**Kick-off: 25 kg·cm metal-cased coreless servo**

We want to add a strong 180° digital servo to our own range, with a clamping horn in the box. Our customers drive 1:10 crawlers or build small robots. They strip gears, drown electronics and then write reviews with our name on them. A contract maker will build 10,000 a year. We aim to pay 25 USD each, for a shelf price of 60 USD.

**Fit**
- Standard servo tray: opening 42 x 21 mm, lead end entered first, four screws on 48 x 10 mm.
- Room from the tray's mounting face: 32 mm below, 22 mm above with the horn on.
- Output: the usual 25-tooth, 5.9 mm spline with an M3 centre thread, so that customers' own horns fit.
- Our horn takes M3 ball links, the outer one about 24 mm out.
- Lead of at least 250 mm with the usual three-way, 2.54 mm plug. Its contacts carry 4 A.

**Performance at 7.4 V**
- Stall torque 25 kg·cm (2.45 N·m).
- Working torque 0.87 N·m, which is 3.7 kg hung on the outer link.
- Unloaded speed 420° per second.
- 180° of travel for pulses of 500 to 2,500 µs.
- Free play at the horn no more than 1°.

**Supply and abuse**
- 4.8 to 8.4 V, straight from the receiver.
- A jammed wheel must not burn it out. Drivers hold the stick over for a couple of seconds before they notice.
- IP67: mud, puddles, and a hose afterwards.

**Feel and look**
- No more than 100 g with horn and lead.
- Black outside, the same black on every visible metal piece. The colour must not chip off against rocks.

Processes and suppliers are yours to propose.

---

## What the ratings leave open

The tray fixes a body of about 40 x 20 mm. I take a coreless motor 16 mm across and 20 mm long: 20,200 rpm at 7.4 V, 2 Ω, 3.5 mN·m/A. With lead and bridge the circuit is 2.08 Ω, so stall draws 7.4 / 2.08 = 3.55 A and gives 12.4 mN·m.

I assume that a greased four-stage train passes 75%. Torque then needs a ratio of at least 2.45 / (0.0124 × 0.75) = 263. Speed allows at most 20,200 × 6 / 420 = 288, before drag. A ratio of 286.7 would leave 0.7% for drag, or about 0.02 A, and brushes, shaft ring and grease take more. I choose 275.2, which gives 440° per second before drag and 2.56 N·m at stall, each less than 5% above its target.

The motor's length comes from the 32 mm below the tray. With a 20 mm can the body reaches 28.9 mm down; a 24 mm can would reach 32.9 mm.

## Folding 275:1 into a 20 mm width

| Layout | Result |
|---|---|
| Three stages | 6.5:1 each: a 65-tooth wheel at module 0.3 is 19.9 mm across, wider than the 18.2 mm inside the case |
| Four stages in a row | 38 mm from motor to output axis, about 55 mm with motor and output gear |
| Four stages, folded | Axes at x = −10, −1 and +10 mm; fits |

| Stage | Teeth | Module | Centres | Face |
|---|---|---|---|---|
| 1 | 10:48 | 0.3 | 9 mm | 1.0 mm |
| 2 | 12:48 | 0.3 | 9 mm | 1.5 mm |
| 3 | 12:48 | 0.3 | 9 mm | 2.2 mm |
| 4 | 12:43 | 0.4 | 11 mm | 4.3 mm |

The first three stages share one module. Pinions are shifted +0.4, because unshifted 20° teeth undercut below 17. The first wheel is shifted +0.6, so that its 48 teeth reach the pinion at 9 mm and the motor stays under gear 2. The output gear, 17.7 mm across, runs in an 18.2 mm chamber.

Gear 2 stands above the motor. Its wheel is a bell over a post, and the first wheel reaches the motor pinion through a window under that post. This puts a bush on each side of gear 2's pinion.

## Where stall torque goes

- **Last mesh:** 2.45 / 0.0086 = 285 N tangential, 303 N along the line of action. Root stress is about 285 / (4.3 × 0.4 × 0.33) = 500 MPa, so both gears are 420 stainless at 52 HRC.
- **Centre axle, 2 mm:** gears 1 and 3 turn on it. Taken as a point load, bending is 152 N (the lower bush's share) × 6.7 mm / 0.785 mm³ = 1,300 MPa. A soft pin would bend, so I buy a hardened needle roller.
- **Upper axle bush:** about 235 N over 2 x 2.3 mm is 51 MPa, which suits phosphor bronze. Bushes also cost less than ball bearings at all four places.
- **Output bearings, 6 x 13 x 3.5, 9 mm apart:** the inner link hole is the worse one, at 2.45 / 0.0196 = 125 N. The lower bearing takes 303 × 6.5/9 + 125 × 10.75/9 = 368 N against a 440 N static rating.

The lower bearing sits inside a skirt under the output gear, with its inner ring on a fixed spigot. That gives the 9 mm spacing without adding height.

## Knowing and limiting the angle

| Sensor | For | Against |
|---|---|---|
| Potentiometer under the output | Cheap, absolute | Track wears |
| Magnet and angle chip | No contact | Dearer chip, and a magnet to set in the shaft |

The price aim decides for the potentiometer. Its split, flatted shaft springs into a slot in the output gear, so that coupling has no backlash.

A lug on the gear meets flat ends in the top cover about 6.5° and 9.5° beyond the commanded travel.

## Black metal under 100 g

| Case | Verdict |
|---|---|
| Zinc die casting | About 90 g for the case alone; too heavy |
| Aluminium die casting | Cheaper, but high-silicon alloys anodise grey and blotchy |
| 6061-T6 milled from bar | About 37 g, even black anodising; chosen |

Finish outranks cost here. The motor sits in a 16.06 mm bore, so its heat goes into the case. Five grooves, 0.6 mm deep, run round each corner; they add only a little cooling surface.

The eight case screws, the clamp screw and the output gear, whose shaft end shows, are stainless with a chemical black matched to the case's. Left bare they would shine against it, and a clamp screw of blackened plain steel would rust.

## Keeping water out

Each seam has a lip with a 0.7 mm cord in a 0.52 mm gap, a 26% squeeze. The case screws stand outside these rings in blind threads, so they need no seals. A 6 x 1 O-ring seals the shaft, and a silicone grommet seals and grips the lead.

## Current, board and wires

At 8.4 V a stall would draw 8.4 / 2.08 = 4.04 A, above the plug's 4 A. The board therefore holds the mean to 3.7 A. It cuts the drive to a fifth after 2 s of stall or above 70 °C.

The lead is 22 AWG, about 300 mm long, and loses about 0.11 V at stall. Two wires go to the motor and three to the potentiometer. The sensor wires have a slack loop, so the board can be soldered outside the case.

## How each piece is made

| Piece | Material | Process |
|---|---|---|
| Top cover, middle case, bottom cover | 6061-T6 | Milled, tumbled, anodised |
| Horn | 6061-T6 | Milled, broached, slit, anodised |
| Output gear | 420 stainless | Metal injection moulded, tapped, hardened, seats ground, chemically blackened |
| Wheels 1 to 3 | 420 stainless | Turned, broached, hobbed, hardened |
| Pinions 1 to 3 | 420 stainless | Turned, hobbed, hardened; 1 and 3 reamed, pivots of 2 ground |
| Motor pinion | Brass C360 | Turned, broached, hobbed |
| Bushes (4) | Phosphor bronze | Turned, reamed |
| Retainer | 304 strip | Stamped |
| Grommet | Silicone | Compression moulded |
| Insulating pad | PET film | Die cut |
| Control board | FR4 | Four layers, reflowed |

Moulding suits the output gear because teeth, spline, lug and blind slot come out in one piece, and 10,000 a year can carry the tool. Milling asks for rounded inside corners and seats reached from one side.

Bought: motor, potentiometer, bearings, axle, seals, 13 screws, lead and plug. The nine screws that show are chemically blackened too.

## Building and opening it

1. Press the lower bushes into the middle case. Tilt gear 1 in under the post and push the axle through.
2. Fit the motor from below and drive its screws from above. Then, from below, fit the potentiometer, retainer, wired board and grommet. Close the bottom cover.
3. From above, fit the output gear, gear 2 and gear 3, all greased. Close the top cover, which carries its bearing, bushes and shaft ring.
4. Calibrate, then clamp the horn.

Gears are reached from the top and electronics from the bottom, each by four screws; the horn comes off before the top cover. The motor's own screws lie under gear 2, so changing it takes both covers off.

## Check against the brief

| Target | Verdict |
|---|---|
| Tray, 48 x 10 holes | Met: body 40 x 20 mm; the lead's nose stands out 5 mm and enters first |
| 32 mm below, 22 mm above | Met: 28.9 and 19.1 mm |
| Spline, M3 thread, M3 links | Met: 25 teeth, 5.9 mm across, M3 in shaft and link holes; outer link at 23.6 mm |
| Lead and plug | Met: about 300 mm, 3.7 A limit |
| 2.45 N·m stall | 2.56 N·m calculated with the assumed 75%; to be tested |
| 0.87 N·m working | About 1.2 A and 2.9 W in the winding; heating to be tested |
| 420° per second | 20,200 × 6 / 275.2 = 440° before drag, which leaves 4.6%, or about 0.16 A, for brushes, shaft ring and grease; their drag to be tested |
| 180° travel, pulse range | Travel met, stops lie outside it; pulse response to be tested |
| Play up to 1° | About 0.5° estimated; to be tested |
| 4.8 to 8.4 V, jam | To be tested. At 3.7 A the winding takes 27 W; 2 s of that warms the 2.5 g rotor by about 57 K, to be checked first against the motor maker's limit |
| IP67 | To be tested; the hose needs its own jet test (IPX5), which IP67 doesn't include |
| 100 g | Estimated at 77 to 87 g; to be weighed |
| Black, no chipping | Every visible metal piece is black: case and horn share one alloy and one anodised black, the nine screws and the shaft end have a chemical black. Its shade beside the case's, its rust resistance and the wear of both blacks are to be tested; it adds a finishing step to the cost |
| 10,000 a year | Not shown yet: the processes suit the number, but cycle times and capacity are to be agreed |
| 25 USD | Not costed; served by the potentiometer, bushes, stock axle and one-piece output gear. Quotes, above all for the milled case, must come before release |

Still open before release:
- Flank pressure at stall is estimated at 1,800 to 2,000 MPa, so repeated stalls shorten gear life. How many the last pair survives has to be worked out; if too few, it needs a wider face.
- The lower bearing has a static safety of only 1.2 with the pull at the horn's top face; each millimetre higher adds 14 N. At 8.4 V the 3.7 A limit allows 2.67 N·m, which makes 401 N, and a link pulling 2.6 mm above that face uses up the rating. This calls for a higher-rated bearing, or a lower current limit with a set link height.
- The stop lug bears on about 0.8 x 1.9 mm. At stall that is 345 / 1.5 = 230 MPa, close to the cover's yield, so hard knocks need a test. At 2.67 N·m it is 250 MPa; lug and recess should get a larger contact first.
- The bores of gears 1 and 3 are reamed before hardening and not ground after it, so their 0.02 mm running play must be gauged on hardened parts.

Trade-off I accept:
- The horn ships with one clamp screw; its tail and centre holes stay empty.

design.py (build123d, millimetres) builds the pieces and their assembly, and ends with product, the parts list, where each made piece names the folder of its shop programs. Part 1 of 2:

FILE: design.py
"""Standard-size 25 kg cm coreless digital servo, 180 degrees, with a 25-tooth clamping horn.

Case coordinates: X along the case toward the lead, Z along the output shaft, Z = 0 at the upper seam.
"""
import math

from build123d import *


# Case
CASE_L, CASE_W, CASE_R = 40, 20, 2
TOP_H, MID_H, BOTTOM_H = 11.6, 22, 4.9
EDGE, TRIM_EDGE, LEAD_IN = 0.3, 0.25, 0.3  # chamfers: case edges, panel and boss, seats
PANEL_END, PANEL_W, PANEL_R, PANEL_H = -15, 15.8, 3, 1
BOSS_D, BOSS_H = 12, 2.4
EAR_SPAN, EAR_Z, EAR_T, EAR_BLEND = 53.6, 2, 2.3, 0.5
MOUNT_X, MOUNT_Y, MOUNT_D, MOUNT_SLOT = 48, 10, 4.5, 2.8  # standard servo mounting pattern
GROOVES, GROOVE_Z, GROOVE_PITCH, GROOVE_W = 5, -7.5, 2, 1
GROOVE_DEPTH, GROOVE_REACH, GROOVE_CUTTER = 0.6, 6, 6
SCREW_X, SCREW_Y = 35.4, 15.4
M2, M2_CLEAR, M2_HEAD, M2_HEAD_H, M2_SINK = 2, 2.2, 3.8, 2, 3.9
TOP_SCREW_L, BOTTOM_SCREW_L, CASE_THREAD_L = 14, 6, 6

# Seams and seals. The case screws stand outside the seam rings, in blind threads, so no water passes them
CHAMBER_WALL, CHAMBER_DIAGONAL, CHAMBER_R = 0.9, 9.1, 3.4
LIP_H, LIP_PLAY, LIP_INSIDE, LIP_EDGE = 1.5, 0.02, 1.05, 0.15
CORD, SEAM_GLAND, SEAM_GLAND_W = 0.7, 0.52, 1  # radial squeeze 25%; 15 to 33% over the cord's tolerance of 0.08
SHAFT_CORD, SHAFT_GLAND_D, SHAFT_GLAND_H, SHAFT_HOLE_D = 1, 7.6, 1.2, 6.2

# Gear train as (module, pinion teeth, wheel teeth), motor to output: 275 to 1
STAGE_1 = (0.3, 10, 48)
STAGE_2, STAGE_3, STAGE_4 = (0.3, 12, 48), (0.3, 12, 48), (0.4, 12, 43)
PRESSURE_ANGLE, SHIFT, THINNING = 20, 0.4, 0.03  # pinions +SHIFT, wheels 2 to 4 -SHIFT; thinning in modules
WHEEL_1_SHIFT = 0.6  # with the pinion's 0.4 it widens the first mesh by one module, from 8.7 to 9
WHEEL_1_THINNING = 0.15  # the first mesh has more backlash: the motor floats in its pilot, which is cut from the case's other side
WHEEL_1_T, WHEEL_2_T, WHEEL_3_T, OUTPUT_T = 1, 1.5, 2.2, 4.3
WHEEL_1_Z, WHEEL_2_Z, WHEEL_3_Z, OUTPUT_Z = -1.6, 0, 6.25, 1.7
MOTOR_PINION_Z, MOTOR_PINION_L, MOTOR_PINION_GRIP = -2.1, 2, 0.005  # a light press, within the brass's yield: the shaft's flat drives it
THRUST_D, THRUST_H = 3, 0.15  # plain face on pinion 1, on which gear 3 stands
STUB_SMALL_D, STUB_LARGE_D, STUB_GRIP, STUB_CLEAR, STUB_EDGE = 4, 5.4, 0.005, 0.02, 0.15
BELL_D, BELL_BORE, BELL_H, BELL_ROOF = 9.2, 7.4, 6, 1.6
PIN_D, AXLE_L = 2, 15.8  # needle roller DIN 5402, through the whole length of both its bushes
AXLE_ROOM_D, AXLE_SPARE = 2.4, 0.2
RUNNING_PLAY, PIVOT_L = 0.02, 2.3  # gear 2's pivots are ground; the bores of gears 1 and 3, too fine to grind, are reamed
BUSH_D, BUSH_L, BUSH_PROUD = 4, 2.4, 0.1
BUSH_BORE = PIN_D + 0.01  # it closes to the axle's size as the bush is pressed in
PRESS, END_PLAY, BREAK = 0.02, 0.05, 0.1


def centres(stage):
    module, pinion, wheel = stage
    return module * (pinion + wheel) / 2


OUTPUT_X = 10
CENTRE_X = OUTPUT_X - centres(STAGE_4)
GEAR_2_X = CENTRE_X - centres(STAGE_3)
MOTOR_X = GEAR_2_X  # the motor stands under gear 2; WHEEL_1_SHIFT suits the first mesh to this distance

# Output shaft: the standard 25T servo spline, 5.9 across, with an M3 centre thread
SPLINE_TEETH, SPLINE_D, SPLINE_ROOT_D, SPLINE_L = 25, 5.9, 5.3, 4.3
SPLINE_LAND, SPLINE_PLAY, SPLINE_LEAD_IN = 0.12, 0.02, 0.4
M3, SHAFT_THREAD_L, SHAFT_SINK = 3, 5.5, 3.5
# Two 618/6 bearings, 9 apart and rated 440 N at rest; a stall through either link hole puts 370 N at most on one
BEARING = BEARING_BORE, BEARING_D, BEARING_W = 6, 13, 3.5
LOWER_BEARING_Z, SKIRT_D = -0.4, 15.2
SEAT_GRIP, JOURNAL_PLAY, OUTPUT_FLOAT, SEAT_EDGE = 0.01, 0.01, 0.1, 0.2
COLLAR_D, RELIEF_D, RELIEF_H, COVER_RELIEF_H = 6.6, 11.4, 0.3, 0.1
STOP_L, STOP_W, STOP_REACH, STOP_PROUD, STOP_EDGE = 3, 2.4, 7.8, 2.3, 0.3  # lug on the output gear
STOP_SWEEP, STOP_CORNER = 98, 1.6  # its recess in the cover, to each side of mid-travel
CORING_D, CORING_BORE, CORING_H = 13.4, 7.6, 1.3  # in the output gear's web
TRAVEL = 180

# Inside of the covers and the middle case
CEILING_Z, LAND_Z, GEAR_GAP = 8.6, 6.4, 0.25
CHANNEL_R, CHANNEL_W, CHANNEL_H = 5.4, 4.2, 2.1  # lightens the cover's roof
FLOOR_Z, DECK_Z = -2, -4.5
TRAY_FLOOR, TRAY_INSET, TRAY_MOUTH = 0.9, 0.8, 1.6
POST_D, WINDOW_Z, PINION_ROOM_D, PINION_ROOM_Z = 6.8, 0.6, 4.2, 0.2
PEDESTAL_D = 7.2
MOTOR_WALL, BAY_R, BAY_STEP = 0.9, 1.6, 0.7
LEDGE_W, LEDGE_Z, SOLDER_ROOM = 0.5, -13.5, 2  # the ledge keeps off the board's copper, and leaves out the motor's side

# Motor, potentiometer and board
MOTOR_D, MOTOR_L, MOTOR_PLAY, MOTOR_SHAFT_D, MOTOR_SHAFT_L = 16, 20, 0.06, 1.5, 4.4
MOTOR_PILOT_D, MOTOR_PILOT_H, MOTOR_HOLES, MOTOR_THREAD_L = 6, 1, 12, 3.2
MOTOR_TAG_Y, MOTOR_TAG_H, MOTOR_FLAT = 5, 0.8, 0.15
M1_6, M1_6_CLEAR, MOTOR_SCREW_L = 1.6, 1.8, 5
POT_D, POT_H, POT_PLAY, POT_SHAFT_D, POT_KEY_Z, POT_TOP = 13, 3.5, 0.1, 3, 3.1, 6.1
POT_FLATS, POT_SPLIT_W, POT_SPLIT_L = 1.9, 0.5, 7  # the split end springs into the key slot, so that it has no backlash
POT_PEG_D, POT_PEG_R, POT_TAG_R, POT_TAG_PITCH, POT_TAG_H = 1.5, 4.5, 4, 2.2, 1.2
KEY_SLOT_W, KEY_SLOT_L, KEY_SLOT_TOP = 1.8, 4.4, 6.4
RETAINER_T, RETAINER_L, RETAINER_W, RETAINER_GAP, RETAINER_END = 0.5, 13, 11.6, 7, 2.2
RETAINER_X, RETAINER_HOLES, RETAINER_SCREW_L, RETAINER_THREAD_L = 2, 7, 4, 4.2
BOARD_T, BOARD_PLAY = 1, 0.15
LEAD_PADS = [(11.5, -2.4), (11.5, 0), (11.5, 2.4)]  # signal, plus, minus
MOTOR_PADS = [(-1.2, -5.6), (-1.2, 5.6)]
POT_PADS = [(15.8, -1.7), (15.8, 0), (15.8, 1.7)]  # 3.3 V, wiper, minus
LEAD_HOLE, MOTOR_HOLE, POT_HOLE = 1, 0.8, 0.6
LOOP_X, LOOP_Z, LOOP_R, LOOP_PITCH = 7.5, -10.8, 4.4, 0.8  # the slack of the potentiometer's wires
PAD_T, PAD_INSET = 0.2, 1

# Grommet and lead
NECK_W, NECK_H = 6, 3.4
NECK_SQUEEZE = 0.25  # a side: 21 to 25% of the rubber round the lead, which it seals and grips
FLANGE_W, FLANGE_H, FLANGE_T, FLANGE_GAP = 7, 4.2, 1.1, 0.3
NOSE_L, NOSE_ROOT, NOSE_TIP, MOUTH = 3.6, (6.6, 3.7), (5.9, 2.9), (4.7, 1.7, 0.6)
KEEPER_X, KEEPER_W, KEEPER_H, BAND_X = 16, 7.6, 0.8, 19.5  # inner flange, and the end of the sealing band
FORK_T, FORK_H, FORK_R, FORK_GAP, FORK_SILL = 1.6, 4, 0.6, 5.2, 0.7  # on the bottom cover, behind the inner flange
WIRE_D, MOTOR_WIRE_D, POT_WIRE_D, TIE_D = 1.5, 1, 0.7, 1.5
LEAD_Z = -MID_H + NECK_H / 2
PLUG_L, PLUG_W, PLUG_T, PLUG_COLLAR_L, PLUG_PITCH = 14, 7.9, 2.6, 5, 2.54  # JR servo plug

# Horn
HORN_H, HUB_D, ARM_W, ARM_T, ARM_BLEND, HORN_EDGE = 5.6, 14.4, 6.8, 3.8, 6, 0.25
LINK_HOLES, LINK_SINK, LINK_PAD_D, LINK_PAD_H, LINK_PAD_BLEND = (19.6, 23.6), 3.5, 5.6, 1.6, 3.5
SINK_D, SINK_H, HORN_WEB, HORN_HOLE_D = 7.4, 1.1, 0.8, 3.2
SLIT_W, RELIEF_HOLE_X, RELIEF_HOLE_D = 0.5, 9, 2.8
CLAMP_X, CLAMP_Z, CLAMP_SEAT = 5.2, 1.9, 2.5
NOTCH_X, NOTCH_H, NOTCH_R = 2.7, 4.3, 1.5
HEAD_ROOM, CLAMP_SCREW_L = 4.2, 6
HORN_TURN = -1.5  # from the case's long axis, at the start of the travel
HORN_Z = 15.5
CHIP_ROOM = 0.7  # the spline's pilot runs on beyond its teeth
SOCKET_H = HORN_H - SINK_H - HORN_WEB - CHIP_ROOM
SPLINE_TOP = HORN_Z + SOCKET_H + SPLINE_LEAD_IN - (SPLINE_D - SPLINE_ROOT_D) / 2  # the ends of the socket's teeth stop on the shaft's chamfer

UP = (Align.CENTER, Align.CENTER, Align.MIN)
DOWN = (Align.CENTER, Align.CENTER, Align.MAX)
BOTTOM_Z = -MID_H - BOTTOM_H
GROOVE_FULL = GROOVE_REACH - math.sqrt(GROOVE_DEPTH * (GROOVE_CUTTER - GROOVE_DEPTH))  # length at full depth
POT_BACK_Z = DECK_Z - POT_H
PINION_1_L = OUTPUT_Z - END_PLAY - WHEEL_1_Z
PINION_2_Z = WHEEL_2_Z + BELL_H - BELL_ROOF
PINION_2_L = WHEEL_3_Z + WHEEL_3_T - PINION_2_Z
PINION_3_L = WHEEL_3_Z + WHEEL_3_T - OUTPUT_Z
PINION_BORE, PIVOT_D = PIN_D + RUNNING_PLAY, PIN_D - RUNNING_PLAY
LOWER_BUSH_Z = WHEEL_1_Z - END_PLAY - BUSH_L
POST_BUSH_Z = PINION_2_Z - END_PLAY - BUSH_L
UPPER_BUSH_Z = CEILING_Z - BUSH_PROUD
POST_TOP = POST_BUSH_Z + BUSH_L - BUSH_PROUD
SPIGOT_TOP = LOWER_BEARING_Z + BEARING_W - BREAK
AXLE_ROOM_Z = LOWER_BUSH_Z + AXLE_L + AXLE_SPARE
SEAT_D, JOURNAL_D = BEARING_D - SEAT_GRIP, BEARING_BORE - JOURNAL_PLAY
SHAFT_GLAND_Z = CEILING_Z + BEARING_W + COVER_RELIEF_H
COLLAR_TOP = CEILING_Z - OUTPUT_FLOAT
FORK_X = KEEPER_X - END_PLAY - FORK_T


# ---------------------------------------------------------------- outlines

def level(z):
    return Plane.XY.offset(z)


def polar(radius, degrees):
    return radius * math.cos(math.radians(degrees)), radius * math.sin(math.radians(degrees))


def tip_d(module, teeth, shift):
    return module * (teeth + 2 + 2 * shift)


def root_d(module, teeth, shift):
    return module * (teeth - 2.5 + 2 * shift)


def pinion_of(stage):
    return stage[0], stage[1], SHIFT


def wheel_of(stage):
    return stage[0], stage[2], WHEEL_1_SHIFT if stage == STAGE_1 else -SHIFT


WHEEL_1_ROOM = tip_d(*wheel_of(STAGE_1)) / 2 + GEAR_GAP
WHEEL_3_ROOM = tip_d(*wheel_of(STAGE_3)) / 2 + GEAR_GAP


def thinning(gear):
    return WHEEL_1_THINNING if gear == wheel_of(STAGE_1) else THINNING


def half_tooth(gear, radius):
    """Half the angle that an involute tooth covers at this radius."""
    module, teeth, shift = gear
    alpha = math.radians(PRESSURE_ANGLE)
    there = math.acos(min(1, module * teeth / 2 * math.cos(alpha) / radius))
    at_pitch = (math.pi / 2 + 2 * shift * math.tan(alpha) - thinning(gear)) / teeth
    return math.degrees(at_pitch + math.tan(alpha) - alpha - math.tan(there) + there)


def form_r(gear):
    """The radius at which the root fillet ends and the involute begins."""
    module, teeth, shift = gear
    alpha, pitch_r = math.radians(PRESSURE_ANGLE), module * teeth / 2
    return math.hypot(pitch_r * math.cos(alpha), max(0, pitch_r * math.sin(alpha) - (1 - shift) * module / math.sin(alpha)))


def gear_outline(gear):
    """Spur teeth with fully rounded roots, the first on +X."""
    root, start, tip, pitch = root_d(*gear) / 2, form_r(gear), tip_d(*gear) / 2, 360 / gear[1]
    flank = [(r, half_tooth(gear, r)) for r in (start, (2 * start + tip) / 3, tip)]
    foot, land = flank[0][1], flank[-1][1]
    edges = []
    for turn in (k * pitch for k in range(gear[1])):
        for side in (-1, 1):
            edges.append(Edge.make_three_point_arc(*(polar(r, turn + side * a) for r, a in flank)))
        edges.append(Edge.make_three_point_arc(*(polar(tip, turn + a) for a in (-land, 0, land))))
        edges.append(Edge.make_three_point_arc(polar(start, turn + foot), polar(root, turn + pitch / 2), polar(start, turn + pitch - foot)))
    return Face(Wire(edges))


def star(teeth, flank):
    """Corners of straight-sided teeth, from one flank's (radius, half angle) rows, root first."""
    tooth = [(r, -a) for r, a in flank] + flank[::-1]
    return [polar(r, k * 360 / teeth + a) for k in range(teeth) for r, a in tooth]


def wheel_hole_d(stage):
    """Across the inner teeth of a wheel's hole, which stop short of the pinion's root fillets."""
    return 2 * (form_r(pinion_of(stage)) + STUB_CLEAR)


def wheel_hole(stage, stub_d):
    """The broached hole that grips a pinion's stub teeth on their turned tips, and is driven by their flanks."""
    gear = pinion_of(stage)
    inner, tip = wheel_hole_d(stage) / 2, stub_d / 2 - STUB_GRIP
    return star(gear[1], [(r, half_tooth(gear, r)) for r in (inner, (2 * inner + tip) / 3, tip)] + [(tip, half_tooth(gear, tip) / 3)])


def motor_shaft_section(grip=0.0):
    """The flatted end of the motor's shaft; with grip, the pinion's hole."""
    with BuildSketch() as section:
        Circle((MOTOR_SHAFT_D - grip) / 2)
        split(bisect_by=Plane.YZ.offset(MOTOR_SHAFT_D / 2 - MOTOR_FLAT), keep=Keep.BOTTOM)
    return section.sketch


def spline(play=0.0):
    """The 25T serration; with play, the horn's socket."""
    root, tip = SPLINE_ROOT_D / 2 + play, SPLINE_D / 2 + play
    return star(SPLINE_TEETH, [(root, 180 / SPLINE_TEETH - math.degrees(SPLINE_LAND / 2 / root)), (tip, math.degrees(SPLINE_LAND / 2 / tip))])


def chamber_corners(grow=0.0):
    x, y = CASE_L / 2 - CHAMBER_WALL + grow, CASE_W / 2 - CHAMBER_WALL + grow
    diagonal = OUTPUT_X + (CHAMBER_DIAGONAL + grow) * math.sqrt(2)
    half = [(x, x - diagonal), (x, diagonal - x), (diagonal - y, y), (y - diagonal, y)]
    return half + [(-u, -v) for u, v in half]


def chamber(grow=0.0):
    """The eight-sided outline that the cavities, lips and seam rings follow, inside the corner screws."""
    with BuildSketch() as outline:
        Polygon(*chamber_corners(grow), align=None)
        fillet(outline.vertices(), CHAMBER_R + grow)
    return outline.sketch


def tray_corners(grow):
    """The bottom cover's tray ends at the fork."""
    short = CASE_L / 2 - CHAMBER_WALL - TRAY_INSET - FORK_X
    return [(x - short * (x > 0), y) for x, y in chamber_corners(grow)]


def tray(grow=-TRAY_INSET):
    with BuildSketch() as outline:
        Polygon(*tray_corners(grow), align=None)
        fillet(outline.vertices(), CHAMBER_R + grow)
    return outline.sketch


def fork_outline():
    with BuildSketch() as outline:
        with Locations((FORK_X + FORK_T / 2, 0)):
            RectangleRounded(FORK_T, KEEPER_W, FORK_R)
    return outline.sketch


def case_outline(length=CASE_L):
    with BuildSketch() as outline:
        RectangleRounded(length, CASE_W, CASE_R)
    return outline.sketch


def panel_outline():
    with BuildSketch() as outline:
        with Locations((PANEL_END, 0)):
            Rectangle(OUTPUT_X - PANEL_END, PANEL_W, align=(Align.MIN, Align.CENTER))
        fillet(outline.vertices().group_by(Axis.X)[0], PANEL_R)
        with Locations((OUTPUT_X, 0)):
            Circle(PANEL_W / 2)
    return outline.sketch


def stop_recess():
    """The way of the stop lug; its two flat ends are the hard stops."""
    flank = [Vector(OUTPUT_X, 0) + Vector(r, STOP_W / 2).rotate(Axis.Z, STOP_SWEEP) for r in (0, CASE_W)]
    half = [(CASE_L, flank[1].Y), *((p.X, p.Y) for p in flank[::-1])]
    with BuildSketch() as outline:
        Polygon(*half, *[(x, -y) for x, y in half[::-1]], align=None)
        add(chamber(), mode=Mode.INTERSECT)
        fillet(outline.vertices().group_by(Axis.X)[0], STOP_CORNER)
    return outline.sketch


def upper_room():
    """Room for gears 2 and 3, the way in for the bearing, and the stop recess."""
    with BuildSketch() as outline:
        add(chamber())
        split(bisect_by=Plane.YZ.offset(CENTRE_X), keep=Keep.BOTTOM)
        fillet(outline.vertices().group_by(Axis.X)[-1], CHAMBER_R)
        with Locations((CENTRE_X, 0)):
            Circle(WHEEL_3_ROOM)
        with Locations((OUTPUT_X, 0)):
            Circle(BEARING_D / 2 + LEAD_IN)
        add(stop_recess())
    return outline.sketch


def roof_channel():
    """A U round the rib that carries both upper bushes."""
    with BuildSketch() as outline:
        with Locations(((CENTRE_X + GEAR_2_X) / 2, 0)):
            SlotCenterToCenter(CENTRE_X - GEAR_2_X, 2 * CHANNEL_R + CHANNEL_W)
            SlotCenterToCenter(CENTRE_X - GEAR_2_X, 2 * CHANNEL_R - CHANNEL_W, mode=Mode.SUBTRACT)
        split(bisect_by=Plane.YZ.offset(CENTRE_X), keep=Keep.BOTTOM)
        with Locations((CENTRE_X, 0)), GridLocations(0, 2 * CHANNEL_R, 1, 2):
            Circle(CHANNEL_W / 2)
    return outline.sketch


def pedestal_outline():
    with BuildSketch() as outline:
        with Locations((OUTPUT_X, 0)):
            Circle(PEDESTAL_D / 2)
        with Locations((CENTRE_X, 0)):
            Circle(WHEEL_1_ROOM, mode=Mode.SUBTRACT)
    return outline.sketch


def bay(inset=0.0, at_motor=True):
    """The electronics bay; it follows the wall round the motor, where the inset may be left out."""
    wall, y = (MOTOR_D + MOTOR_PLAY) / 2 + MOTOR_WALL + (inset if at_motor else 0), CASE_W / 2 - CHAMBER_WALL - LIP_INSIDE - inset
    reach = math.sqrt((wall + BAY_R) ** 2 - (y - BAY_R) ** 2)
    touch = [v * wall / (wall + BAY_R) for v in (reach, y - BAY_R)]
    with BuildSketch() as outline:
        add(chamber(-LIP_INSIDE - inset))
        split(bisect_by=Plane.YZ.offset(MOTOR_X + reach))
        with Locations((MOTOR_X + reach, 0)):
            with GridLocations(0, 2 * (y - BAY_R), 1, 2):
                Circle(BAY_R)
            Rectangle(2 * (reach - touch[0]), 2 * touch[1])
        with Locations((MOTOR_X, 0)):
            Circle(wall, mode=Mode.SUBTRACT)
    return outline.sketch


def corner_groove():
    """One cooling groove round the +X +Y corner; it runs out on the radius of the slitting cutter."""
    x, y, r = CASE_L / 2, CASE_W / 2, GROOVE_CUTTER / 2
    with BuildSketch() as groove:
        with Locations((x, y)):
            Rectangle(2 * GROOVE_FULL, 2 * GROOVE_FULL)
        with Locations((x - GROOVE_FULL, y + r - GROOVE_DEPTH), (x + r - GROOVE_DEPTH, y - GROOVE_FULL)):
            Circle(r)
        RectangleRounded(CASE_L - 2 * GROOVE_DEPTH, CASE_W - 2 * GROOVE_DEPTH, CASE_R - GROOVE_DEPTH, mode=Mode.SUBTRACT)
    return groove.sketch


def horn_outline():
    with BuildSketch() as outline:
        Circle(HUB_D / 2)
        with Locations((LINK_HOLES[1] / 2, 0)):
            SlotCenterToCenter(LINK_HOLES[1], ARM_W)
        fillet(outline.vertices().filter_by_position(Axis.X, 1, HUB_D / 2 - 0.1), ARM_BLEND)
    return outline.sketch


def link_pads():
    """Two round pads, blended into each other."""
    r, half = LINK_PAD_D / 2, (LINK_HOLES[1] - LINK_HOLES[0]) / 2
    rise, share = math.sqrt((r + LINK_PAD_BLEND) ** 2 - half**2), r / (r + LINK_PAD_BLEND)
    with BuildSketch() as outline:
        with Locations((sum(LINK_HOLES) / 2, 0)):
            Rectangle(2 * half * (1 - share), 2 * rise * share)
            with GridLocations(0, 2 * rise, 1, 2):
                Circle(LINK_PAD_BLEND, mode=Mode.SUBTRACT)
            with GridLocations(2 * half, 0, 2, 1):
                Circle(r)
    return outline.sketch


def rim(part, z, radius, x=0.0):
    """The round edge of this radius at height z, about the axis at x."""
    return [e for e in part.edges().filter_by(GeomType.CIRCLE)
            if abs(e.radius - radius) < 1e-4 and (e.arc_center - Vector(x, 0, z)).length < 1e-4]


def turned(*profile):
    """A half section through the Z axis, from (diameter, z) corners."""
    return Plane.XZ * Face(Wire.make_polygon([(d / 2, z) for d, z in profile]))


# ---------------------------------------------------------------- case

def mouth(cover):
    """The inner edge of a cover's seam face."""
    return cover.faces().filter_by(Plane.XY).filter_by_position(Axis.Z, -0.01, 0.01).sort_by(SortBy.AREA)[-1].inner_wires().sort_by(SortBy.LENGTH)[-1].edges()


def make_top_cover():
    with BuildPart() as cover:
        extrude(case_outline(), TOP_H)
        chamfer(cover.edges().group_by(Axis.Z)[-1], EDGE)
        # Slotted mounting ears, blended into the end walls
        with Locations((0, 0, EAR_Z)):
            Box(EAR_SPAN + 2, CASE_W + 2, EAR_T, align=UP)
        fillet(cover.faces().filter_by(Plane.XY).sort_by(Axis.Z)[-2].inner_wires()[0].edges(), EAR_BLEND)
        with BuildSketch():
            add(case_outline(EAR_SPAN))
            with GridLocations(MOUNT_X, MOUNT_Y, 2, 2):
                Circle(MOUNT_D / 2, mode=Mode.SUBTRACT)
            with GridLocations(EAR_SPAN, MOUNT_Y, 2, 2):
                Rectangle(EAR_SPAN - MOUNT_X, MOUNT_SLOT, mode=Mode.SUBTRACT)
        extrude(amount=TOP_H, mode=Mode.INTERSECT)
        # Raised panel and output boss
        extrude(level(TOP_H) * panel_outline(), PANEL_H)
        chamfer(cover.edges().group_by(Axis.Z)[-1], TRIM_EDGE)
        with Locations((OUTPUT_X, 0, TOP_H)):
            Cylinder(BOSS_D / 2, BOSS_H, align=UP)
        chamfer(cover.edges().group_by(Axis.Z)[-1], TRIM_EDGE)
        # Gear chamber, with a lead-in for the lip and the seam ring
        extrude(chamber(), LAND_Z, mode=Mode.SUBTRACT)
        chamfer(mouth(cover), LEAD_IN)
        extrude(level(LAND_Z) * upper_room(), CEILING_Z - LAND_Z, mode=Mode.SUBTRACT)
        extrude(level(CEILING_Z) * roof_channel(), CHANNEL_H, mode=Mode.SUBTRACT)
        # Bearing seat, relieved over the inner ring; shaft seal gland
        with Locations((OUTPUT_X, 0, CEILING_Z)):
            Cylinder(SEAT_D / 2, BEARING_W, align=UP, mode=Mode.SUBTRACT)
            Cylinder(RELIEF_D / 2, SHAFT_GLAND_Z - CEILING_Z, align=UP, mode=Mode.SUBTRACT)
            Cylinder(SHAFT_GLAND_D / 2, SHAFT_GLAND_Z + SHAFT_GLAND_H - CEILING_Z, align=UP, mode=Mode.SUBTRACT)
            Cylinder(SHAFT_HOLE_D / 2, TOP_H, align=UP, mode=Mode.SUBTRACT)
        chamfer(rim(cover, CEILING_Z, SEAT_D / 2, OUTPUT_X), SEAT_EDGE)
        # Bush seats, and room for the end of the centre axle
        for x in (CENTRE_X, GEAR_2_X):
            with Locations((x, 0, UPPER_BUSH_Z)):
                Cylinder(BUSH_D / 2, BUSH_L, align=UP, mode=Mode.SUBTRACT)
            chamfer(rim(cover, CEILING_Z, BUSH_D / 2, x), SEAT_EDGE)
        with Locations((CENTRE_X, 0, CEILING_Z)):
            Cylinder(AXLE_ROOM_D / 2, AXLE_ROOM_Z - CEILING_Z, align=UP, mode=Mode.SUBTRACT)
        # Corner screws
        with Locations(level(TOP_H)), GridLocations(SCREW_X, SCREW_Y, 2, 2):
            CounterBoreHole(M2_CLEAR / 2, M2_SINK / 2, M2_HEAD_H)
    return cover.part


def make_middle_case():
    with BuildPart() as case:
        extrude(case_outline(), -MID_H)
        # Cooling grooves round the four corners
        for k in range(GROOVES):
            with BuildSketch(level(GROOVE_Z - k * GROOVE_PITCH)):
                add(corner_groove())
                mirror(about=Plane.YZ)
                mirror(about=Plane.XZ)
            extrude(amount=GROOVE_W, mode=Mode.SUBTRACT)
        # A lip at each seam locates the cover; a groove at its foot keeps the seam ring
        extrude(level(-MID_H - LIP_H) * chamber(-SEAM_GLAND), MID_H + 2 * LIP_H)
        for z in (SEAM_GLAND_W, -MID_H - LIP_H):
            extrude(level(z) * chamber(-LIP_PLAY), LIP_H - SEAM_GLAND_W)
        for end in (0, -1):
            chamfer(case.edges().group_by(Axis.Z)[end], LIP_EDGE)
        # Sunk gear deck
        extrude(level(FLOOR_Z) * chamber(-LIP_INSIDE), LIP_H - FLOOR_Z, mode=Mode.SUBTRACT)
        # Post for gear 2, undercut where wheel 1 reaches the motor pinion
        with Locations((GEAR_2_X, 0, FLOOR_Z)):
            Cylinder(POST_D / 2, POST_TOP - FLOOR_Z, align=UP)
        with Locations((CENTRE_X, 0, FLOOR_Z)):
            Cylinder(WHEEL_1_ROOM, WINDOW_Z - FLOOR_Z, align=UP, mode=Mode.SUBTRACT)
        # Pedestal and spigot for the lower bearing
        extrude(level(FLOOR_Z) * pedestal_outline(), LOWER_BEARING_Z - FLOOR_Z)
        with Locations((OUTPUT_X, 0, LOWER_BEARING_Z)):
            Cylinder(JOURNAL_D / 2, SPIGOT_TOP - LOWER_BEARING_Z, align=UP)
        chamfer(rim(case, SPIGOT_TOP, JOURNAL_D / 2, OUTPUT_X), LEAD_IN)
        # Bush seats in the deck and in the post
        for x, z, top in ((CENTRE_X, LOWER_BUSH_Z, FLOOR_Z), (GEAR_2_X, POST_BUSH_Z, POST_TOP)):
            with Locations((x, 0, z)):
                Cylinder(BUSH_D / 2, BUSH_L, align=UP, mode=Mode.SUBTRACT)
            chamfer(rim(case, top, BUSH_D / 2, x), SEAT_EDGE)
        # Motor bore, pilot seat, pinion room and screw holes
        with Locations((MOTOR_X, 0, DECK_Z)):
            Cylinder((MOTOR_D + MOTOR_PLAY) / 2, MID_H, align=DOWN, mode=Mode.SUBTRACT)
            Cylinder((MOTOR_PILOT_D + MOTOR_PLAY) / 2, MOTOR_PILOT_H + LEAD_IN, align=UP, mode=Mode.SUBTRACT)
            Cylinder(PINION_ROOM_D / 2, PINION_ROOM_Z - DECK_Z, align=UP, mode=Mode.SUBTRACT)
            with GridLocations(0, MOTOR_HOLES, 1, 2):
                Cylinder(M1_6_CLEAR / 2, FLOOR_Z - DECK_Z, align=UP, mode=Mode.SUBTRACT)
        # Electronics bay with a ledge for the board, room for its solder joints, and the potentiometer's seat
        extrude(level(LEDGE_Z) * bay(), -MID_H, mode=Mode.SUBTRACT)
        extrude(level(LEDGE_Z + SOLDER_ROOM) * bay(LEDGE_W, at_motor=False), -MID_H, mode=Mode.SUBTRACT)
        extrude(level(POT_BACK_Z) * bay(BAY_STEP), -MID_H, mode=Mode.SUBTRACT)
        with Locations((OUTPUT_X, 0, DECK_Z)):
            Cylinder((POT_D + POT_PLAY) / 2, POT_H, align=DOWN, mode=Mode.SUBTRACT)
            Cylinder((POT_SHAFT_D + POT_PLAY) / 2, MID_H, align=UP, mode=Mode.SUBTRACT)
            with Locations((POT_PEG_R, 0)):
                Cylinder((POT_PEG_D + POT_PLAY) / 2, FLOOR_Z - DECK_Z, align=UP, mode=Mode.SUBTRACT)
        with Locations((RETAINER_X, 0, POT_BACK_Z)), GridLocations(0, RETAINER_HOLES, 1, 2):
            Cylinder(M2 / 2, RETAINER_THREAD_L, align=UP, mode=Mode.SUBTRACT)
        # Notch for the grommet
        with Locations((CASE_L / 2, 0, -MID_H + NECK_H)):
            Box(2 * (CASE_L / 2 - KEEPER_X), NECK_W, NECK_H + LIP_H, align=DOWN, mode=Mode.SUBTRACT)
        # M2 threads for both covers
        with Locations((0, 0, -CASE_THREAD_L), (0, 0, -MID_H)), GridLocations(SCREW_X, SCREW_Y, 2, 2):
            Cylinder(M2 / 2, CASE_THREAD_L, align=UP, mode=Mode.SUBTRACT)
    return case.part


def make_bottom_cover():
    with BuildPart() as cover:
        extrude(case_outline(), -BOTTOM_H)
        chamfer(cover.edges().group_by(Axis.Z)[0], EDGE)
        # Mouth with a lead-in for the lip and the seam ring, tray and corner screws
        extrude(chamber(), -TRAY_MOUTH, mode=Mode.SUBTRACT)
        chamfer(mouth(cover), LEAD_IN)
        extrude(tray(), TRAY_FLOOR - BOTTOM_H, mode=Mode.SUBTRACT)
        with Locations(Plane((0, 0, -BOTTOM_H), x_dir=(1, 0, 0), z_dir=(0, 0, -1))), GridLocations(SCREW_X, SCREW_Y, 2, 2):
            CounterBoreHole(M2_CLEAR / 2, M2_SINK / 2, M2_HEAD_H)
        # Fork that straddles the lead and keeps the grommet from being pushed in
        extrude(level(-TRAY_MOUTH) * fork_outline(), TRAY_MOUTH + FORK_H)
        chamfer(cover.edges().group_by(Axis.Z)[-1], LEAD_IN)
        with Locations((FORK_X, 0, FORK_SILL)):
            Box(4 * FORK_T, FORK_GAP, FORK_H, align=UP, mode=Mode.SUBTRACT)
    return cover.part


# ---------------------------------------------------------------- gear train

def stub_waste(stub_d, end, shoulder):
    """Half section of what is turned off a pinion's teeth where its wheel is pressed on, with a lead-in at the end."""
    lead_in = end + math.copysign(STUB_EDGE, shoulder - end)
    return turned((stub_d - 2 * STUB_EDGE, end), (stub_d, lead_in), (stub_d, shoulder), (2 * stub_d, shoulder), (2 * stub_d, end))


def make_motor_pinion():
    with BuildPart() as gear:
        extrude(gear_outline(pinion_of(STAGE_1)), MOTOR_PINION_L, dir=(0, 0, 1))
        extrude(motor_shaft_section(MOTOR_PINION_GRIP), MOTOR_PINION_L, dir=(0, 0, 1), mode=Mode.SUBTRACT)
    return gear.part


def make_pinion_1():
    with BuildPart() as gear:
        extrude(gear_outline(pinion_of(STAGE_2)), PINION_1_L - THRUST_H, dir=(0, 0, 1))
        revolve(stub_waste(STUB_SMALL_D, 0, WHEEL_1_T), Axis.Z, mode=Mode.SUBTRACT)
        Cylinder(THRUST_D / 2, PINION_1_L, align=UP)
        Hole(PINION_BORE / 2)
    return gear.part


def make_pinion_2():
    """Cut solid on its own shaft, whose pivots run in bushes in the post and the cover."""
    with BuildPart() as gear:
        Cylinder(PIVOT_D / 2, PINION_2_L + 2 * PIVOT_L, align=UP)
        chamfer(gear.edges().filter_by(GeomType.CIRCLE), STUB_EDGE)
        extrude(level(PIVOT_L) * gear_outline(pinion_of(STAGE_3)), PINION_2_L, dir=(0, 0, 1))
        revolve(stub_waste(STUB_SMALL_D, PIVOT_L, PIVOT_L + BELL_ROOF), Axis.Z, mode=Mode.SUBTRACT)
    return gear.part


def make_pinion_3():
    with BuildPart() as gear:
        extrude(gear_outline(pinion_of(STAGE_4)), PINION_3_L, dir=(0, 0, 1))
        revolve(stub_waste(STUB_LARGE_D, PINION_3_L, PINION_3_L - WHEEL_3_T), Axis.Z, mode=Mode.SUBTRACT)
        Hole(PINION_BORE / 2)
    return gear.part


def hole_lead_in(stage, z, inward):
    """Half section of the countersink on the side of a wheel from which its pinion is pressed in."""
    d = wheel_hole_d(stage) + 2 * STUB_EDGE
    return turned((0, z), (d, z), (d - 1, z + inward / 2), (0, z + inward / 2))


def flat_wheel(stage, thickness, next_stage, stub_d, inward):
    with BuildPart() as wheel:
        extrude(gear_outline(wheel_of(stage)), thickness, dir=(0, 0, 1))
        with BuildSketch():
            Polygon(*wheel_hole(next_stage, stub_d), align=None)
        extrude(amount=thickness, mode=Mode.SUBTRACT)
        revolve(hole_lead_in(next_stage, 0 if inward > 0 else thickness, inward), Axis.Z, mode=Mode.SUBTRACT)
    return wheel.part


def make_wheel_1():
    return flat_wheel(STAGE_1, WHEEL_1_T, STAGE_2, STUB_SMALL_D, -1)


def make_wheel_2():
    with BuildPart() as wheel:
        extrude(gear_outline(wheel_of(STAGE_2)), WHEEL_2_T, dir=(0, 0, 1))
        # Hollow hub that stands over the post
        Cylinder(BELL_D / 2, BELL_H, align=UP)
        chamfer(wheel.edges().group_by(Axis.Z)[-1], LEAD_IN)
        Cylinder(BELL_BORE / 2, BELL_H - BELL_ROOF, align=UP, mode=Mode.SUBTRACT)
        with BuildSketch():
            Polygon(*wheel_hole(STAGE_3, STUB_SMALL_D), align=None)
        extrude(amount=BELL_H, mode=Mode.SUBTRACT)
        revolve(hole_lead_in(STAGE_3, BELL_H, -1), Axis.Z, mode=Mode.SUBTRACT)
    return wheel.part


def make_wheel_3():
    return flat_wheel(STAGE_3, WHEEL_3_T, STAGE_4, STUB_LARGE_D, 1)


def output_blank(stock=0.0):
    """The output gear as moulded, with stock a side on its two bearing seats; heights are the case's."""
    journal_top, face_z = SPLINE_TOP - SPLINE_L, OUTPUT_Z + OUTPUT_T
    with BuildPart() as gear:
        extrude(level(OUTPUT_Z) * gear_outline(wheel_of(STAGE_4)), OUTPUT_T, dir=(0, 0, 1))
        # Collar, journal and 25T spline
        with Locations((0, 0, face_z)):
            Cylinder(COLLAR_D / 2, COLLAR_TOP - face_z, align=UP)
            Cylinder(JOURNAL_D / 2 + stock, journal_top - face_z, align=UP)
        chamfer(rim(gear, journal_top, JOURNAL_D / 2 + stock), LEAD_IN + stock)
        with BuildSketch(level(SPLINE_TOP)):
            Polygon(*spline(), align=None)
        extrude(amount=-SPLINE_L - LEAD_IN)
        end_d = SPLINE_D - 2 * SPLINE_LEAD_IN
        revolve(turned((end_d, SPLINE_TOP), (end_d + 2, SPLINE_TOP), (end_d + 2, SPLINE_TOP - 1)), Axis.Z, mode=Mode.SUBTRACT)
        # Coring that evens the walls, but for a spoke under the stop lug
        with BuildSketch(level(face_z)) as coring:
            Circle(CORING_D / 2)
            Circle(CORING_BORE / 2, mode=Mode.SUBTRACT)
            Rectangle(CORING_D, STOP_W + 1, rotation=-TRAVEL / 2, align=(Align.MIN, Align.CENTER), mode=Mode.SUBTRACT)
            fillet(coring.vertices(), 0.5)
        extrude(amount=-CORING_H, mode=Mode.SUBTRACT)
        # Stop lug, at mid-travel on the case's long axis
        with BuildSketch(level(face_z)):
            with PolarLocations(STOP_REACH - STOP_L / 2, 1, -TRAVEL / 2):
                RectangleRounded(STOP_L, STOP_W, STOP_EDGE)
        extrude(amount=STOP_PROUD, taper=0.5)
        # Skirt with the seat of the lower bearing, relieved over its inner ring
        with Locations((0, 0, LOWER_BEARING_Z)):
            Cylinder(SKIRT_D / 2, OUTPUT_Z - LOWER_BEARING_Z, align=UP)
            Cylinder(SEAT_D / 2 - stock, BEARING_W, align=UP, mode=Mode.SUBTRACT)
            Cylinder(RELIEF_D / 2, BEARING_W + RELIEF_H, align=UP, mode=Mode.SUBTRACT)
        chamfer(rim(gear, LOWER_BEARING_Z, SEAT_D / 2 - stock), SEAT_EDGE + stock)
        # Key slot that turns the potentiometer
        with BuildSketch():
            SlotOverall(KEY_SLOT_L, KEY_SLOT_W)
        extrude(amount=KEY_SLOT_TOP, mode=Mode.SUBTRACT)
    return gear.part


def make_output_gear():
    """Metal injection moulded in one with its stop lug, since no hob here cuts the 25T spline"""
    with BuildPart() as gear:
        add(output_blank())
        with Locations((0, 0, SPLINE_TOP)):
            CounterSinkHole(M3 / 2, SHAFT_SINK / 2, SHAFT_THREAD_L, counter_sink_angle=90)
    return gear.part


def make_bush():
    with BuildPart() as bush:
        Cylinder((BUSH_D + PRESS) / 2, BUSH_L, align=UP)
        chamfer(bush.edges().filter_by(GeomType.CIRCLE), 2 * BREAK)
        Hole(BUSH_BORE / 2)
        chamfer(rim(bush, BUSH_L, BUSH_BORE / 2), BREAK)
    return bush.part


# ---------------------------------------------------------------- horn

def clamp_notch(side):
    """Room for a clamp screw's head, in the XZ plane: at the tail (side 1) or beside the arm (side -1)."""
    with BuildSketch() as notch:
        if side > 0:
            with Locations((-NOTCH_X, NOTCH_H)):
                RectangleRounded(HUB_D / 2, HORN_H + NOTCH_R, NOTCH_R, align=(Align.MAX, Align.MAX))
        else:
            SlotCenterPoint((CLAMP_X, 0), (CLAMP_X, CLAMP_Z), HEAD_ROOM)
    return notch.sketch


def make_horn():
    arm_z = HORN_H - ARM_T
    with BuildPart() as horn:
        extrude(level(arm_z) * horn_outline(), ARM_T)
        chamfer(horn.edges().group_by(Axis.Z)[-1], HORN_EDGE)
        # Under the arm: the round hub, and a pad at each link hole
        Cylinder(HUB_D / 2, arm_z, align=UP)
        extrude(level(arm_z) * link_pads(), -LINK_PAD_H)
        with Locations(*[(x, 0, HORN_H) for x in LINK_HOLES]):
            CounterSinkHole(M3 / 2, LINK_SINK / 2, counter_sink_angle=90)
        # Counterbore for a centre screw, and the 25T socket
        with Locations((0, 0, HORN_H)):
            CounterBoreHole(HORN_HOLE_D / 2, SINK_D / 2, SINK_H)
        chamfer(rim(horn, HORN_H, SINK_D / 2), HORN_EDGE)
        with BuildSketch():
            Polygon(*spline(SPLINE_PLAY), align=None)
        extrude(amount=SOCKET_H, mode=Mode.SUBTRACT)
        # Room for the broach's chips beyond the teeth, and a lead-in before them
        Cylinder(SPLINE_ROOT_D / 2, SOCKET_H + CHIP_ROOM, align=UP, mode=Mode.SUBTRACT)
        Cone(SPLINE_ROOT_D / 2 + SPLINE_LEAD_IN, SPLINE_ROOT_D / 2 - SPLINE_LEAD_IN, 2 * SPLINE_LEAD_IN, align=UP, mode=Mode.SUBTRACT)
        # Two clamp screw places, from opposite sides: head room, clearance hole, M2 thread
        for side in (1, -1):
            extrude(Plane.XZ.offset(-side * CLAMP_SEAT) * clamp_notch(side), HUB_D / 2, dir=(0, side, 0), mode=Mode.SUBTRACT)
            with Locations(Plane((-side * CLAMP_X, side * CLAMP_SEAT, CLAMP_Z), z_dir=(0, side, 0))):
                Cylinder(M2_CLEAR / 2, CLAMP_SEAT, align=DOWN, mode=Mode.SUBTRACT)
                Cylinder(M2 / 2, HUB_D, align=DOWN, mode=Mode.SUBTRACT)
        # Slit, ending in a relief hole
        with Locations((RELIEF_HOLE_X, 0)):
            Hole(RELIEF_HOLE_D / 2)
            Box(2 * HUB_D, SLIT_W, HORN_H, align=(Align.MAX, Align.CENTER, Align.MIN), mode=Mode.SUBTRACT)
    return horn.part


# ---------------------------------------------------------------- small made pieces

def across(x):
    """The plane square to the lead, through its middle."""
    return Plane((x, 0, LEAD_Z), x_dir=(0, 1, 0), z_dir=(1, 0, 0))


NOSE_X = CASE_L / 2 + FLANGE_GAP + FLANGE_T


def wire_way():
    """The passage, in the section of the three joined wires, with its square mouth."""
    with BuildPart() as way:
        with BuildSketch(across(KEEPER_X)):
            with GridLocations(WIRE_D, 0, 3, 1):
                Circle(WIRE_D / 2)
            Rectangle(2 * WIRE_D, WIRE_D / 2)
        extrude(amount=NOSE_X + NOSE_L - KEEPER_X)
        with BuildSketch(across(NOSE_X + NOSE_L)):
            RectangleRounded(MOUTH[0], MOUTH[1], 0.3)
        extrude(amount=-MOUTH[2])
    return way.part


def grommet_body():
    with BuildPart() as body:
        # Inner flange, and the tongue that carries the seam ring across the gap in the lip
        with BuildSketch(level(-MID_H - LIP_H)):
            add(chamber(-LIP_INSIDE))
            with Locations((KEEPER_X, 0)):
                Rectangle(CASE_W, KEEPER_W, align=(Align.MIN, Align.CENTER), mode=Mode.INTERSECT)
        extrude(amount=LIP_H + NECK_H + KEEPER_H)
        with BuildSketch(level(-MID_H - LIP_H)):
            add(chamber(-SEAM_GLAND))
            with Locations((KEEPER_X, 0)):
                Rectangle(CASE_W, NECK_W + 2 * NECK_SQUEEZE, align=(Align.MIN, Align.CENTER), mode=Mode.INTERSECT)
        extrude(amount=LIP_H)
        # Sealing band, moulded larger than the notch and drawn unsqueezed
        with BuildSketch(across(KEEPER_X)):
            with Locations((0, NECK_SQUEEZE / 2)):
                Rectangle(NECK_W + 2 * NECK_SQUEEZE, NECK_H + NECK_SQUEEZE)
        extrude(amount=BAND_X - KEEPER_X)
        # Neck, outer flange and tapered nose
        with BuildSketch(across(KEEPER_X)):
            Rectangle(NECK_W, NECK_H)
        extrude(amount=NOSE_X - FLANGE_T - KEEPER_X)
        with BuildSketch(across(NOSE_X)):
            RectangleRounded(FLANGE_W, FLANGE_H, 0.4)
        extrude(amount=-FLANGE_T)
        with BuildSketch(across(NOSE_X)):
            RectangleRounded(*NOSE_ROOT, 0.4)
        with BuildSketch(across(NOSE_X + NOSE_L)):
            RectangleRounded(*NOSE_TIP, 0.4)
        loft(ruled=True)
    return body.part


def make_grommet():
    with BuildPart() as grommet:
        add(grommet_body())
        add(wire_way(), mode=Mode.SUBTRACT)
    return grommet.part


def retainer_corners():
    """(x, y, radius) round the fork that holds the potentiometer; the screws stand on x = 0."""
    x0, x1, y, gap = -RETAINER_END, RETAINER_L - RETAINER_END, RETAINER_W / 2, RETAINER_GAP / 2
    throat = OUTPUT_X - RETAINER_X - gap
    half = [(x0, y, 2), (x1, y, 1), (x1, gap, 1), (throat, gap, 3)]
    return [(u, -v, r) for u, v, r in half] + half[::-1]


def make_retainer():
    with BuildPart() as retainer:
        with BuildSketch() as blank:
            Polygon(*[corner[:2] for corner in retainer_corners()], align=None)
            for x, y, radius in retainer_corners():
                fillet(blank.vertices().sort_by_distance((x, y, 0))[0], radius)
            with GridLocations(0, RETAINER_HOLES, 1, 2):
                Circle(M2_CLEAR / 2, mode=Mode.SUBTRACT)
        extrude(amount=RETAINER_T)
    return retainer.part


def make_board():
    with BuildPart() as board:
        with BuildSketch():
            add(bay(BOARD_PLAY))
            for pads, hole in ((LEAD_PADS, LEAD_HOLE), (MOTOR_PADS, MOTOR_HOLE), (POT_PADS, POT_HOLE)):
                with Locations(*pads):
                    Circle(hole / 2, mode=Mode.SUBTRACT)
        extrude(amount=BOARD_T)
    return board.part


def make_insulating_pad():
    with BuildPart() as pad:
        extrude(tray(-PAD_INSET), PAD_T)
    return pad.part

# ---------------------------------------------------------------- bought parts

def make_motor_stator():
    """Steel shell, front plate with pilot, inner magnet on its bearing tube, brush cap and tags."""
    bore, back = MOTOR_SHAFT_D + 0.02, -MOTOR_L
    with BuildPart() as stator:
        revolve(turned((bore, MOTOR_PILOT_H), (MOTOR_PILOT_D - 0.4, MOTOR_PILOT_H), (MOTOR_PILOT_D, MOTOR_PILOT_H - 0.2),
                       (MOTOR_PILOT_D, 0), (MOTOR_D - 0.8, 0), (MOTOR_D, -0.4), (MOTOR_D, back), (0, back), (0, back + 1),
                       (14.2, back + 1), (14.2, -3.8), (5, -3.8), (5, -4.4), (12, -4.4), (12, -15), (bore, -15)), Axis.Z)
        with GridLocations(0, MOTOR_HOLES, 1, 2):
            Cylinder(M1_6 / 2, MOTOR_THREAD_L, align=DOWN, mode=Mode.SUBTRACT)
        with Locations((0, 0, back)), GridLocations(0, 2 * MOTOR_TAG_Y, 1, 2):
            Box(2, 1.4, MOTOR_TAG_H, align=DOWN)
    return stator.part


def make_motor_rotor():
    """Shaft with a flat for the pinion, commutator and the self-supporting copper cup."""
    with BuildPart() as rotor:
        revolve(turned((0, MOTOR_SHAFT_L), (MOTOR_SHAFT_D - 0.3, MOTOR_SHAFT_L), (MOTOR_SHAFT_D, MOTOR_SHAFT_L - 0.15),
                       (MOTOR_SHAFT_D, -15.1), (3, -15.1), (3, -15.5), (12.5, -15.5), (12.5, -4.3), (13.7, -4.3), (13.7, -16.5),
                       (3, -16.5), (3, 1.1 - MOTOR_L), (0, 1.1 - MOTOR_L)), Axis.Z)
        with Locations((MOTOR_SHAFT_D - MOTOR_FLAT, 0, MOTOR_PINION_Z - DECK_Z)):
            Box(MOTOR_SHAFT_D, MOTOR_SHAFT_D, MOTOR_SHAFT_L, align=UP, mode=Mode.SUBTRACT)
    return rotor.part


def make_potentiometer():
    with BuildPart() as body:
        Cylinder(POT_D / 2, POT_H, align=DOWN)
        chamfer(body.edges().group_by(Axis.Z)[-1], LEAD_IN)
        Cylinder((POT_SHAFT_D + 0.04) / 2, POT_H - 1, align=DOWN, mode=Mode.SUBTRACT)
        with Locations((POT_PEG_R, 0)):
            Cylinder(POT_PEG_D / 2, 2, align=UP)
        with Locations((POT_TAG_R, 0, -POT_H)), GridLocations(0, POT_TAG_PITCH, 1, 3):
            Box(0.3, 1, POT_TAG_H, align=DOWN)
    return body.part


def make_potentiometer_shaft():
    with BuildPart() as shaft:
        with BuildSketch(level(1.05 - POT_H)):
            Circle(POT_SHAFT_D / 2)
        extrude(amount=POT_TOP - POT_BACK_Z - 1.05)
        with Locations((0, 0, POT_KEY_Z - DECK_Z)), GridLocations(0, POT_FLATS + POT_SHAFT_D, 1, 2):
            Box(POT_SHAFT_D, POT_SHAFT_D, POT_SHAFT_D, align=UP, mode=Mode.SUBTRACT)
        chamfer(shaft.edges().group_by(Axis.Z)[-1], LEAD_IN)
        with Locations((0, 0, POT_TOP - DECK_Z)):
            Box(POT_D, POT_SPLIT_W, POT_SPLIT_L, align=DOWN, mode=Mode.SUBTRACT)
    return shaft.part


def ring_wall(bore, outside):
    return (outside - bore) / 8


def make_inner_ring(bore, outside, width):
    with BuildPart() as ring:
        Cylinder(bore / 2 + ring_wall(bore, outside), width, align=UP)
        Hole(bore / 2)
    return ring.part


def make_outer_ring(bore, outside, width):
    with BuildPart() as ring:
        Cylinder(outside / 2, width, align=UP)
        chamfer(ring.edges().filter_by(GeomType.CIRCLE), BREAK)
        Hole(bore / 2 + ring_wall(bore, outside) + 0.02)
        with Locations((0, 0, 0), (0, 0, width)):
            Cylinder(outside / 2 - ring_wall(bore, outside), 2 * BREAK, mode=Mode.SUBTRACT)
    return ring.part


def make_centre_axle():
    with BuildPart() as pin:
        Cylinder(PIN_D / 2, AXLE_L, align=UP)
        chamfer(pin.edges().filter_by(GeomType.CIRCLE), PIN_D / 10)
    return pin.part


def make_cap_screw(length):
    with BuildPart() as screw:
        Cylinder(M2_HEAD / 2, M2_HEAD_H, align=UP)
        chamfer(screw.edges().group_by(Axis.Z)[-1], 0.15)
        Cylinder(M2 / 2, length, align=DOWN)
        chamfer(screw.edges().group_by(Axis.Z)[0], 0.24)
        with BuildSketch(level(M2_HEAD_H)):
            RegularPolygon(1.5 / 2, 6, major_radius=False)
        extrude(amount=-1.1, mode=Mode.SUBTRACT)
    return screw.part


def make_pan_screw(d, length):
    with BuildPart() as screw:
        Cylinder(d, 0.8 * d, align=UP)
        fillet(screw.edges().group_by(Axis.Z)[-1], 0.4 * d)
        Cylinder(d / 2, length, align=DOWN)
        chamfer(screw.edges().group_by(Axis.Z)[0], 0.12 * d)
        with BuildSketch(level(0.8 * d)):
            Rectangle(d, d / 4)
            Rectangle(d / 4, d)
        extrude(amount=-d / 2, mode=Mode.SUBTRACT)
    return screw.part


def make_o_ring(bore, cord):
    with BuildPart() as ring:
        Torus((bore + cord) / 2, cord / 2)
    return ring.part


def make_seam_ring():
    """A thin O-ring, stretched 2% round the groove in the lip."""
    path = chamber(CORD / 2 - SEAM_GLAND).wire()
    with BuildPart() as ring:
        with BuildSketch(Plane(path @ 0, z_dir=path % 0)):
            Circle(CORD / 2)
        sweep(path=path)
    return ring.part


def make_plug():
    """Three-way housing along +X, from the wire end to the mating face."""
    with BuildPart() as plug:
        with BuildSketch(Plane.YZ) as section:
            Rectangle(PLUG_W, PLUG_T)
            chamfer(section.vertices().group_by(Axis.Y)[0], 0.4)  # keys it in the socket
        extrude(amount=PLUG_L)
        with BuildSketch(Plane.YZ):
            Rectangle(PLUG_W + 0.4, PLUG_T + 0.3)
        extrude(amount=PLUG_COLLAR_L)
        with BuildSketch(Plane.YZ), GridLocations(PLUG_PITCH, 0, 3, 1):
            Rectangle(1.7, 1.7)
        extrude(amount=PLUG_L - 1.2, mode=Mode.SUBTRACT)
        for x, size in ((PLUG_L, 1.6), (PLUG_L - 1.2, 0.9)):
            with BuildSketch(Plane.YZ.offset(x)), GridLocations(PLUG_PITCH, 0, 3, 1):
                Rectangle(size, size)
            extrude(amount=0.6, both=True, mode=Mode.SUBTRACT)
        with Locations((PLUG_L - 5, 0, -PLUG_T / 2)), GridLocations(0, PLUG_PITCH, 1, 3):
            Box(3, 1.2, 1, mode=Mode.SUBTRACT)  # latch windows
    return plug.part


def make_plug_contact():
    with BuildPart() as contact:
        with BuildSketch(Plane.YZ.offset(2)):
            Rectangle(1.7, 1.7)
        extrude(amount=PLUG_L - 3.2)
        with BuildSketch(Plane.YZ.offset(PLUG_L)):
            Rectangle(0.64, 0.64)
        extrude(amount=-7, mode=Mode.SUBTRACT)
    return contact.part


# ---------------------------------------------------------------- assembly

CASE = Location((0, TOP_H, CASE_W / 2), (90, 0, 0))
FLIP = Rot(180, 0, 0)
OUT, BACK = [0, -1, 0], [0, 1, 0]  # along the output shaft


def meshed(angle, teeth, other_teeth, toward):
    """The turn of a gear that lies in the direction toward from one that stands at angle."""
    return (toward + 180 + 180 / other_teeth - (angle - toward) * teeth / other_teeth) % 360


GEAR_3_TURN = meshed(HORN_TURN, STAGE_4[2], STAGE_4[1], 180)
GEAR_2_TURN = meshed(GEAR_3_TURN, STAGE_3[2], STAGE_3[1], 180)
GEAR_1_TURN = meshed(GEAR_2_TURN, STAGE_2[2], STAGE_2[1], 0)
MOTOR_TURN = meshed(GEAR_1_TURN, STAGE_1[2], STAGE_1[1], 180)


def at(x=0.0, z=0.0, turn=0.0, y=0.0):
    return CASE * Location((x, y, z), (0, 0, turn))


def spot(x, y, z, place=CASE):
    return [round(v, 3) for v in (place * Pos(x, y, z)).position]


def way(x, y, z, place=CASE):
    return [round(v, 3) for v in ((place * Pos(x, y, z)).position - place.position).normalized()]


HORN = at(OUTPUT_X, HORN_Z, HORN_TURN)
BOARD = at(z=LEDGE_Z) * FLIP
PLUG = Location((23.6, 52.9, 6.3), (0, 0, -42)) * Rot(0, 10, 0) * Rot(-58, 0, 0)
CORNERS = [(i * SCREW_X / 2, j * SCREW_Y / 2) for i in (-1, 1) for j in (-1, 1)]

# The lead, folded into a hank: (x, y, z, lean of the ribbon from upright)
HANK = [(31.5, 31.2, 9.6, 0), (37.5, 36.5, 8.6, 0), (37.5, 45, 6.4, 0), (28.5, 54, 5, 0), (20, 60.5, 4.4, 0), (12.5, 64.5, 4, 0),
        (-1, 66, 2.8, 0), (-12.5, 69.5, 2.3, 0), (-16.5, 78, 2.3, 0), (-10.5, 84.5, 2.4, 0), (0.5, 79.5, 3.8, 0),
        (8.5, 71.5, 5.8, 0), (15, 65.5, 7.2, 0), (27, 56.5, 10, 0), (35, 48.5, 12.4, 0), (37, 42.5, 13.4, 0),
        (32, 40.5, 13.4, 10), (26, 47.5, 12.2, 30), (15, 60.5, 9.8, 35), (3, 73, 7.8, 35), (-8, 80.5, 6.8, 15),
        (-14, 76.5, 6.8, 0), (-9.5, 67, 7, 0), (2.5, 64.5, 7, 0), (10.5, 62, 6.6, 0), (17, 57.5, 6.8, -15)]
TIE_AT, TIE_HEADING, TIE_W, TIE_H, TIE_PITCH, TIE_TURNS = (12.5, 64.5, 7), -38, 7.6, 12, 1.7, 3


def along(points):
    """Points on the case's body, each with the direction of the line through its neighbours."""
    points = [Vector(*p) for p in points]
    ways = [points[min(k + 1, len(points) - 1)] - points[max(k - 1, 0)] for k in range(len(points))]
    return [["case", [round(v, 2) for v in p], [round(v, 3) for v in w.normalized()]] for p, w in zip(points, ways)]


def stations(*rows, place=CASE):
    return [["case", spot(*point, place), way(*heading, place)] for point, heading in rows]


def lead_wire(k):
    """Wire k (-1, 0, 1) of the lead: from its hole in the board through the grommet and the hank to its contact."""
    x, y = LEAD_PADS[1 - k]
    middle = along([spot(NOSE_X + NOSE_L, 0, LEAD_Z), *[row[:3] for row in HANK], spot(0, 0, 0, PLUG)])[1:-1]
    hank = []
    for (_, point, heading), (*_, lean) in zip(middle, HANK):
        offset = Vector(0, 0, k * WIRE_D).rotate(Axis((0, 0, 0), heading), -lean)
        hank.append(["case", [round(v, 2) for v in Vector(*point) + offset], heading])
    return [*stations(((x, -y, LEDGE_Z - BOARD_T), (0, 0, -1)), ((KEEPER_X, k * WIRE_D, LEAD_Z), (1, 0, 0)),
                      ((NOSE_X + NOSE_L, k * WIRE_D, LEAD_Z), (1, 0, 0))), *hank,
            *stations(((0, -k * PLUG_PITCH, 0), (1, 0, 0)), ((2, -k * PLUG_PITCH, 0), (1, 0, 0)), place=PLUG)]


def motor_wire(k):
    x, y = MOTOR_PADS[k]
    tag_y, tag_z = math.copysign(MOTOR_TAG_Y, -y), DECK_Z - MOTOR_L - MOTOR_WIRE_D / 2 - END_PLAY
    return stations(((x, -y, LEDGE_Z - BOARD_T), (0, 0, -1)), ((x + 0.5, -y, tag_z + 3.5), (0, 0, -1)),
                    ((x - 3, -y, tag_z), (-1, 0, 0)), ((MOTOR_X + 1, tag_y, tag_z), (-1, 0, 0)))


def pot_wire(k):
    """From its tag in a flat loop round the bay, 30 long or more, so that the board is soldered and serviced outside the case."""
    (x, y), r = POT_PADS[k], LOOP_R + (1 - k) * LOOP_PITCH
    tag = (OUTPUT_X + POT_TAG_R, (k - 1) * POT_TAG_PITCH, POT_BACK_Z - POT_TAG_H + POT_WIRE_D / 4)
    loop = [((LOOP_X + u, v, LOOP_Z), (v, -u, 0)) for u, v in (polar(r, turn) for turn in (-90, -180, 90))]
    return stations((tag, (-1, -0.4, -0.2)), *loop, ((x - 2.3, 1.3 - y, LOOP_Z - 0.3), (1, -0.7, -0.1)), ((x, -y, LEDGE_Z), (0, 0, -1)))
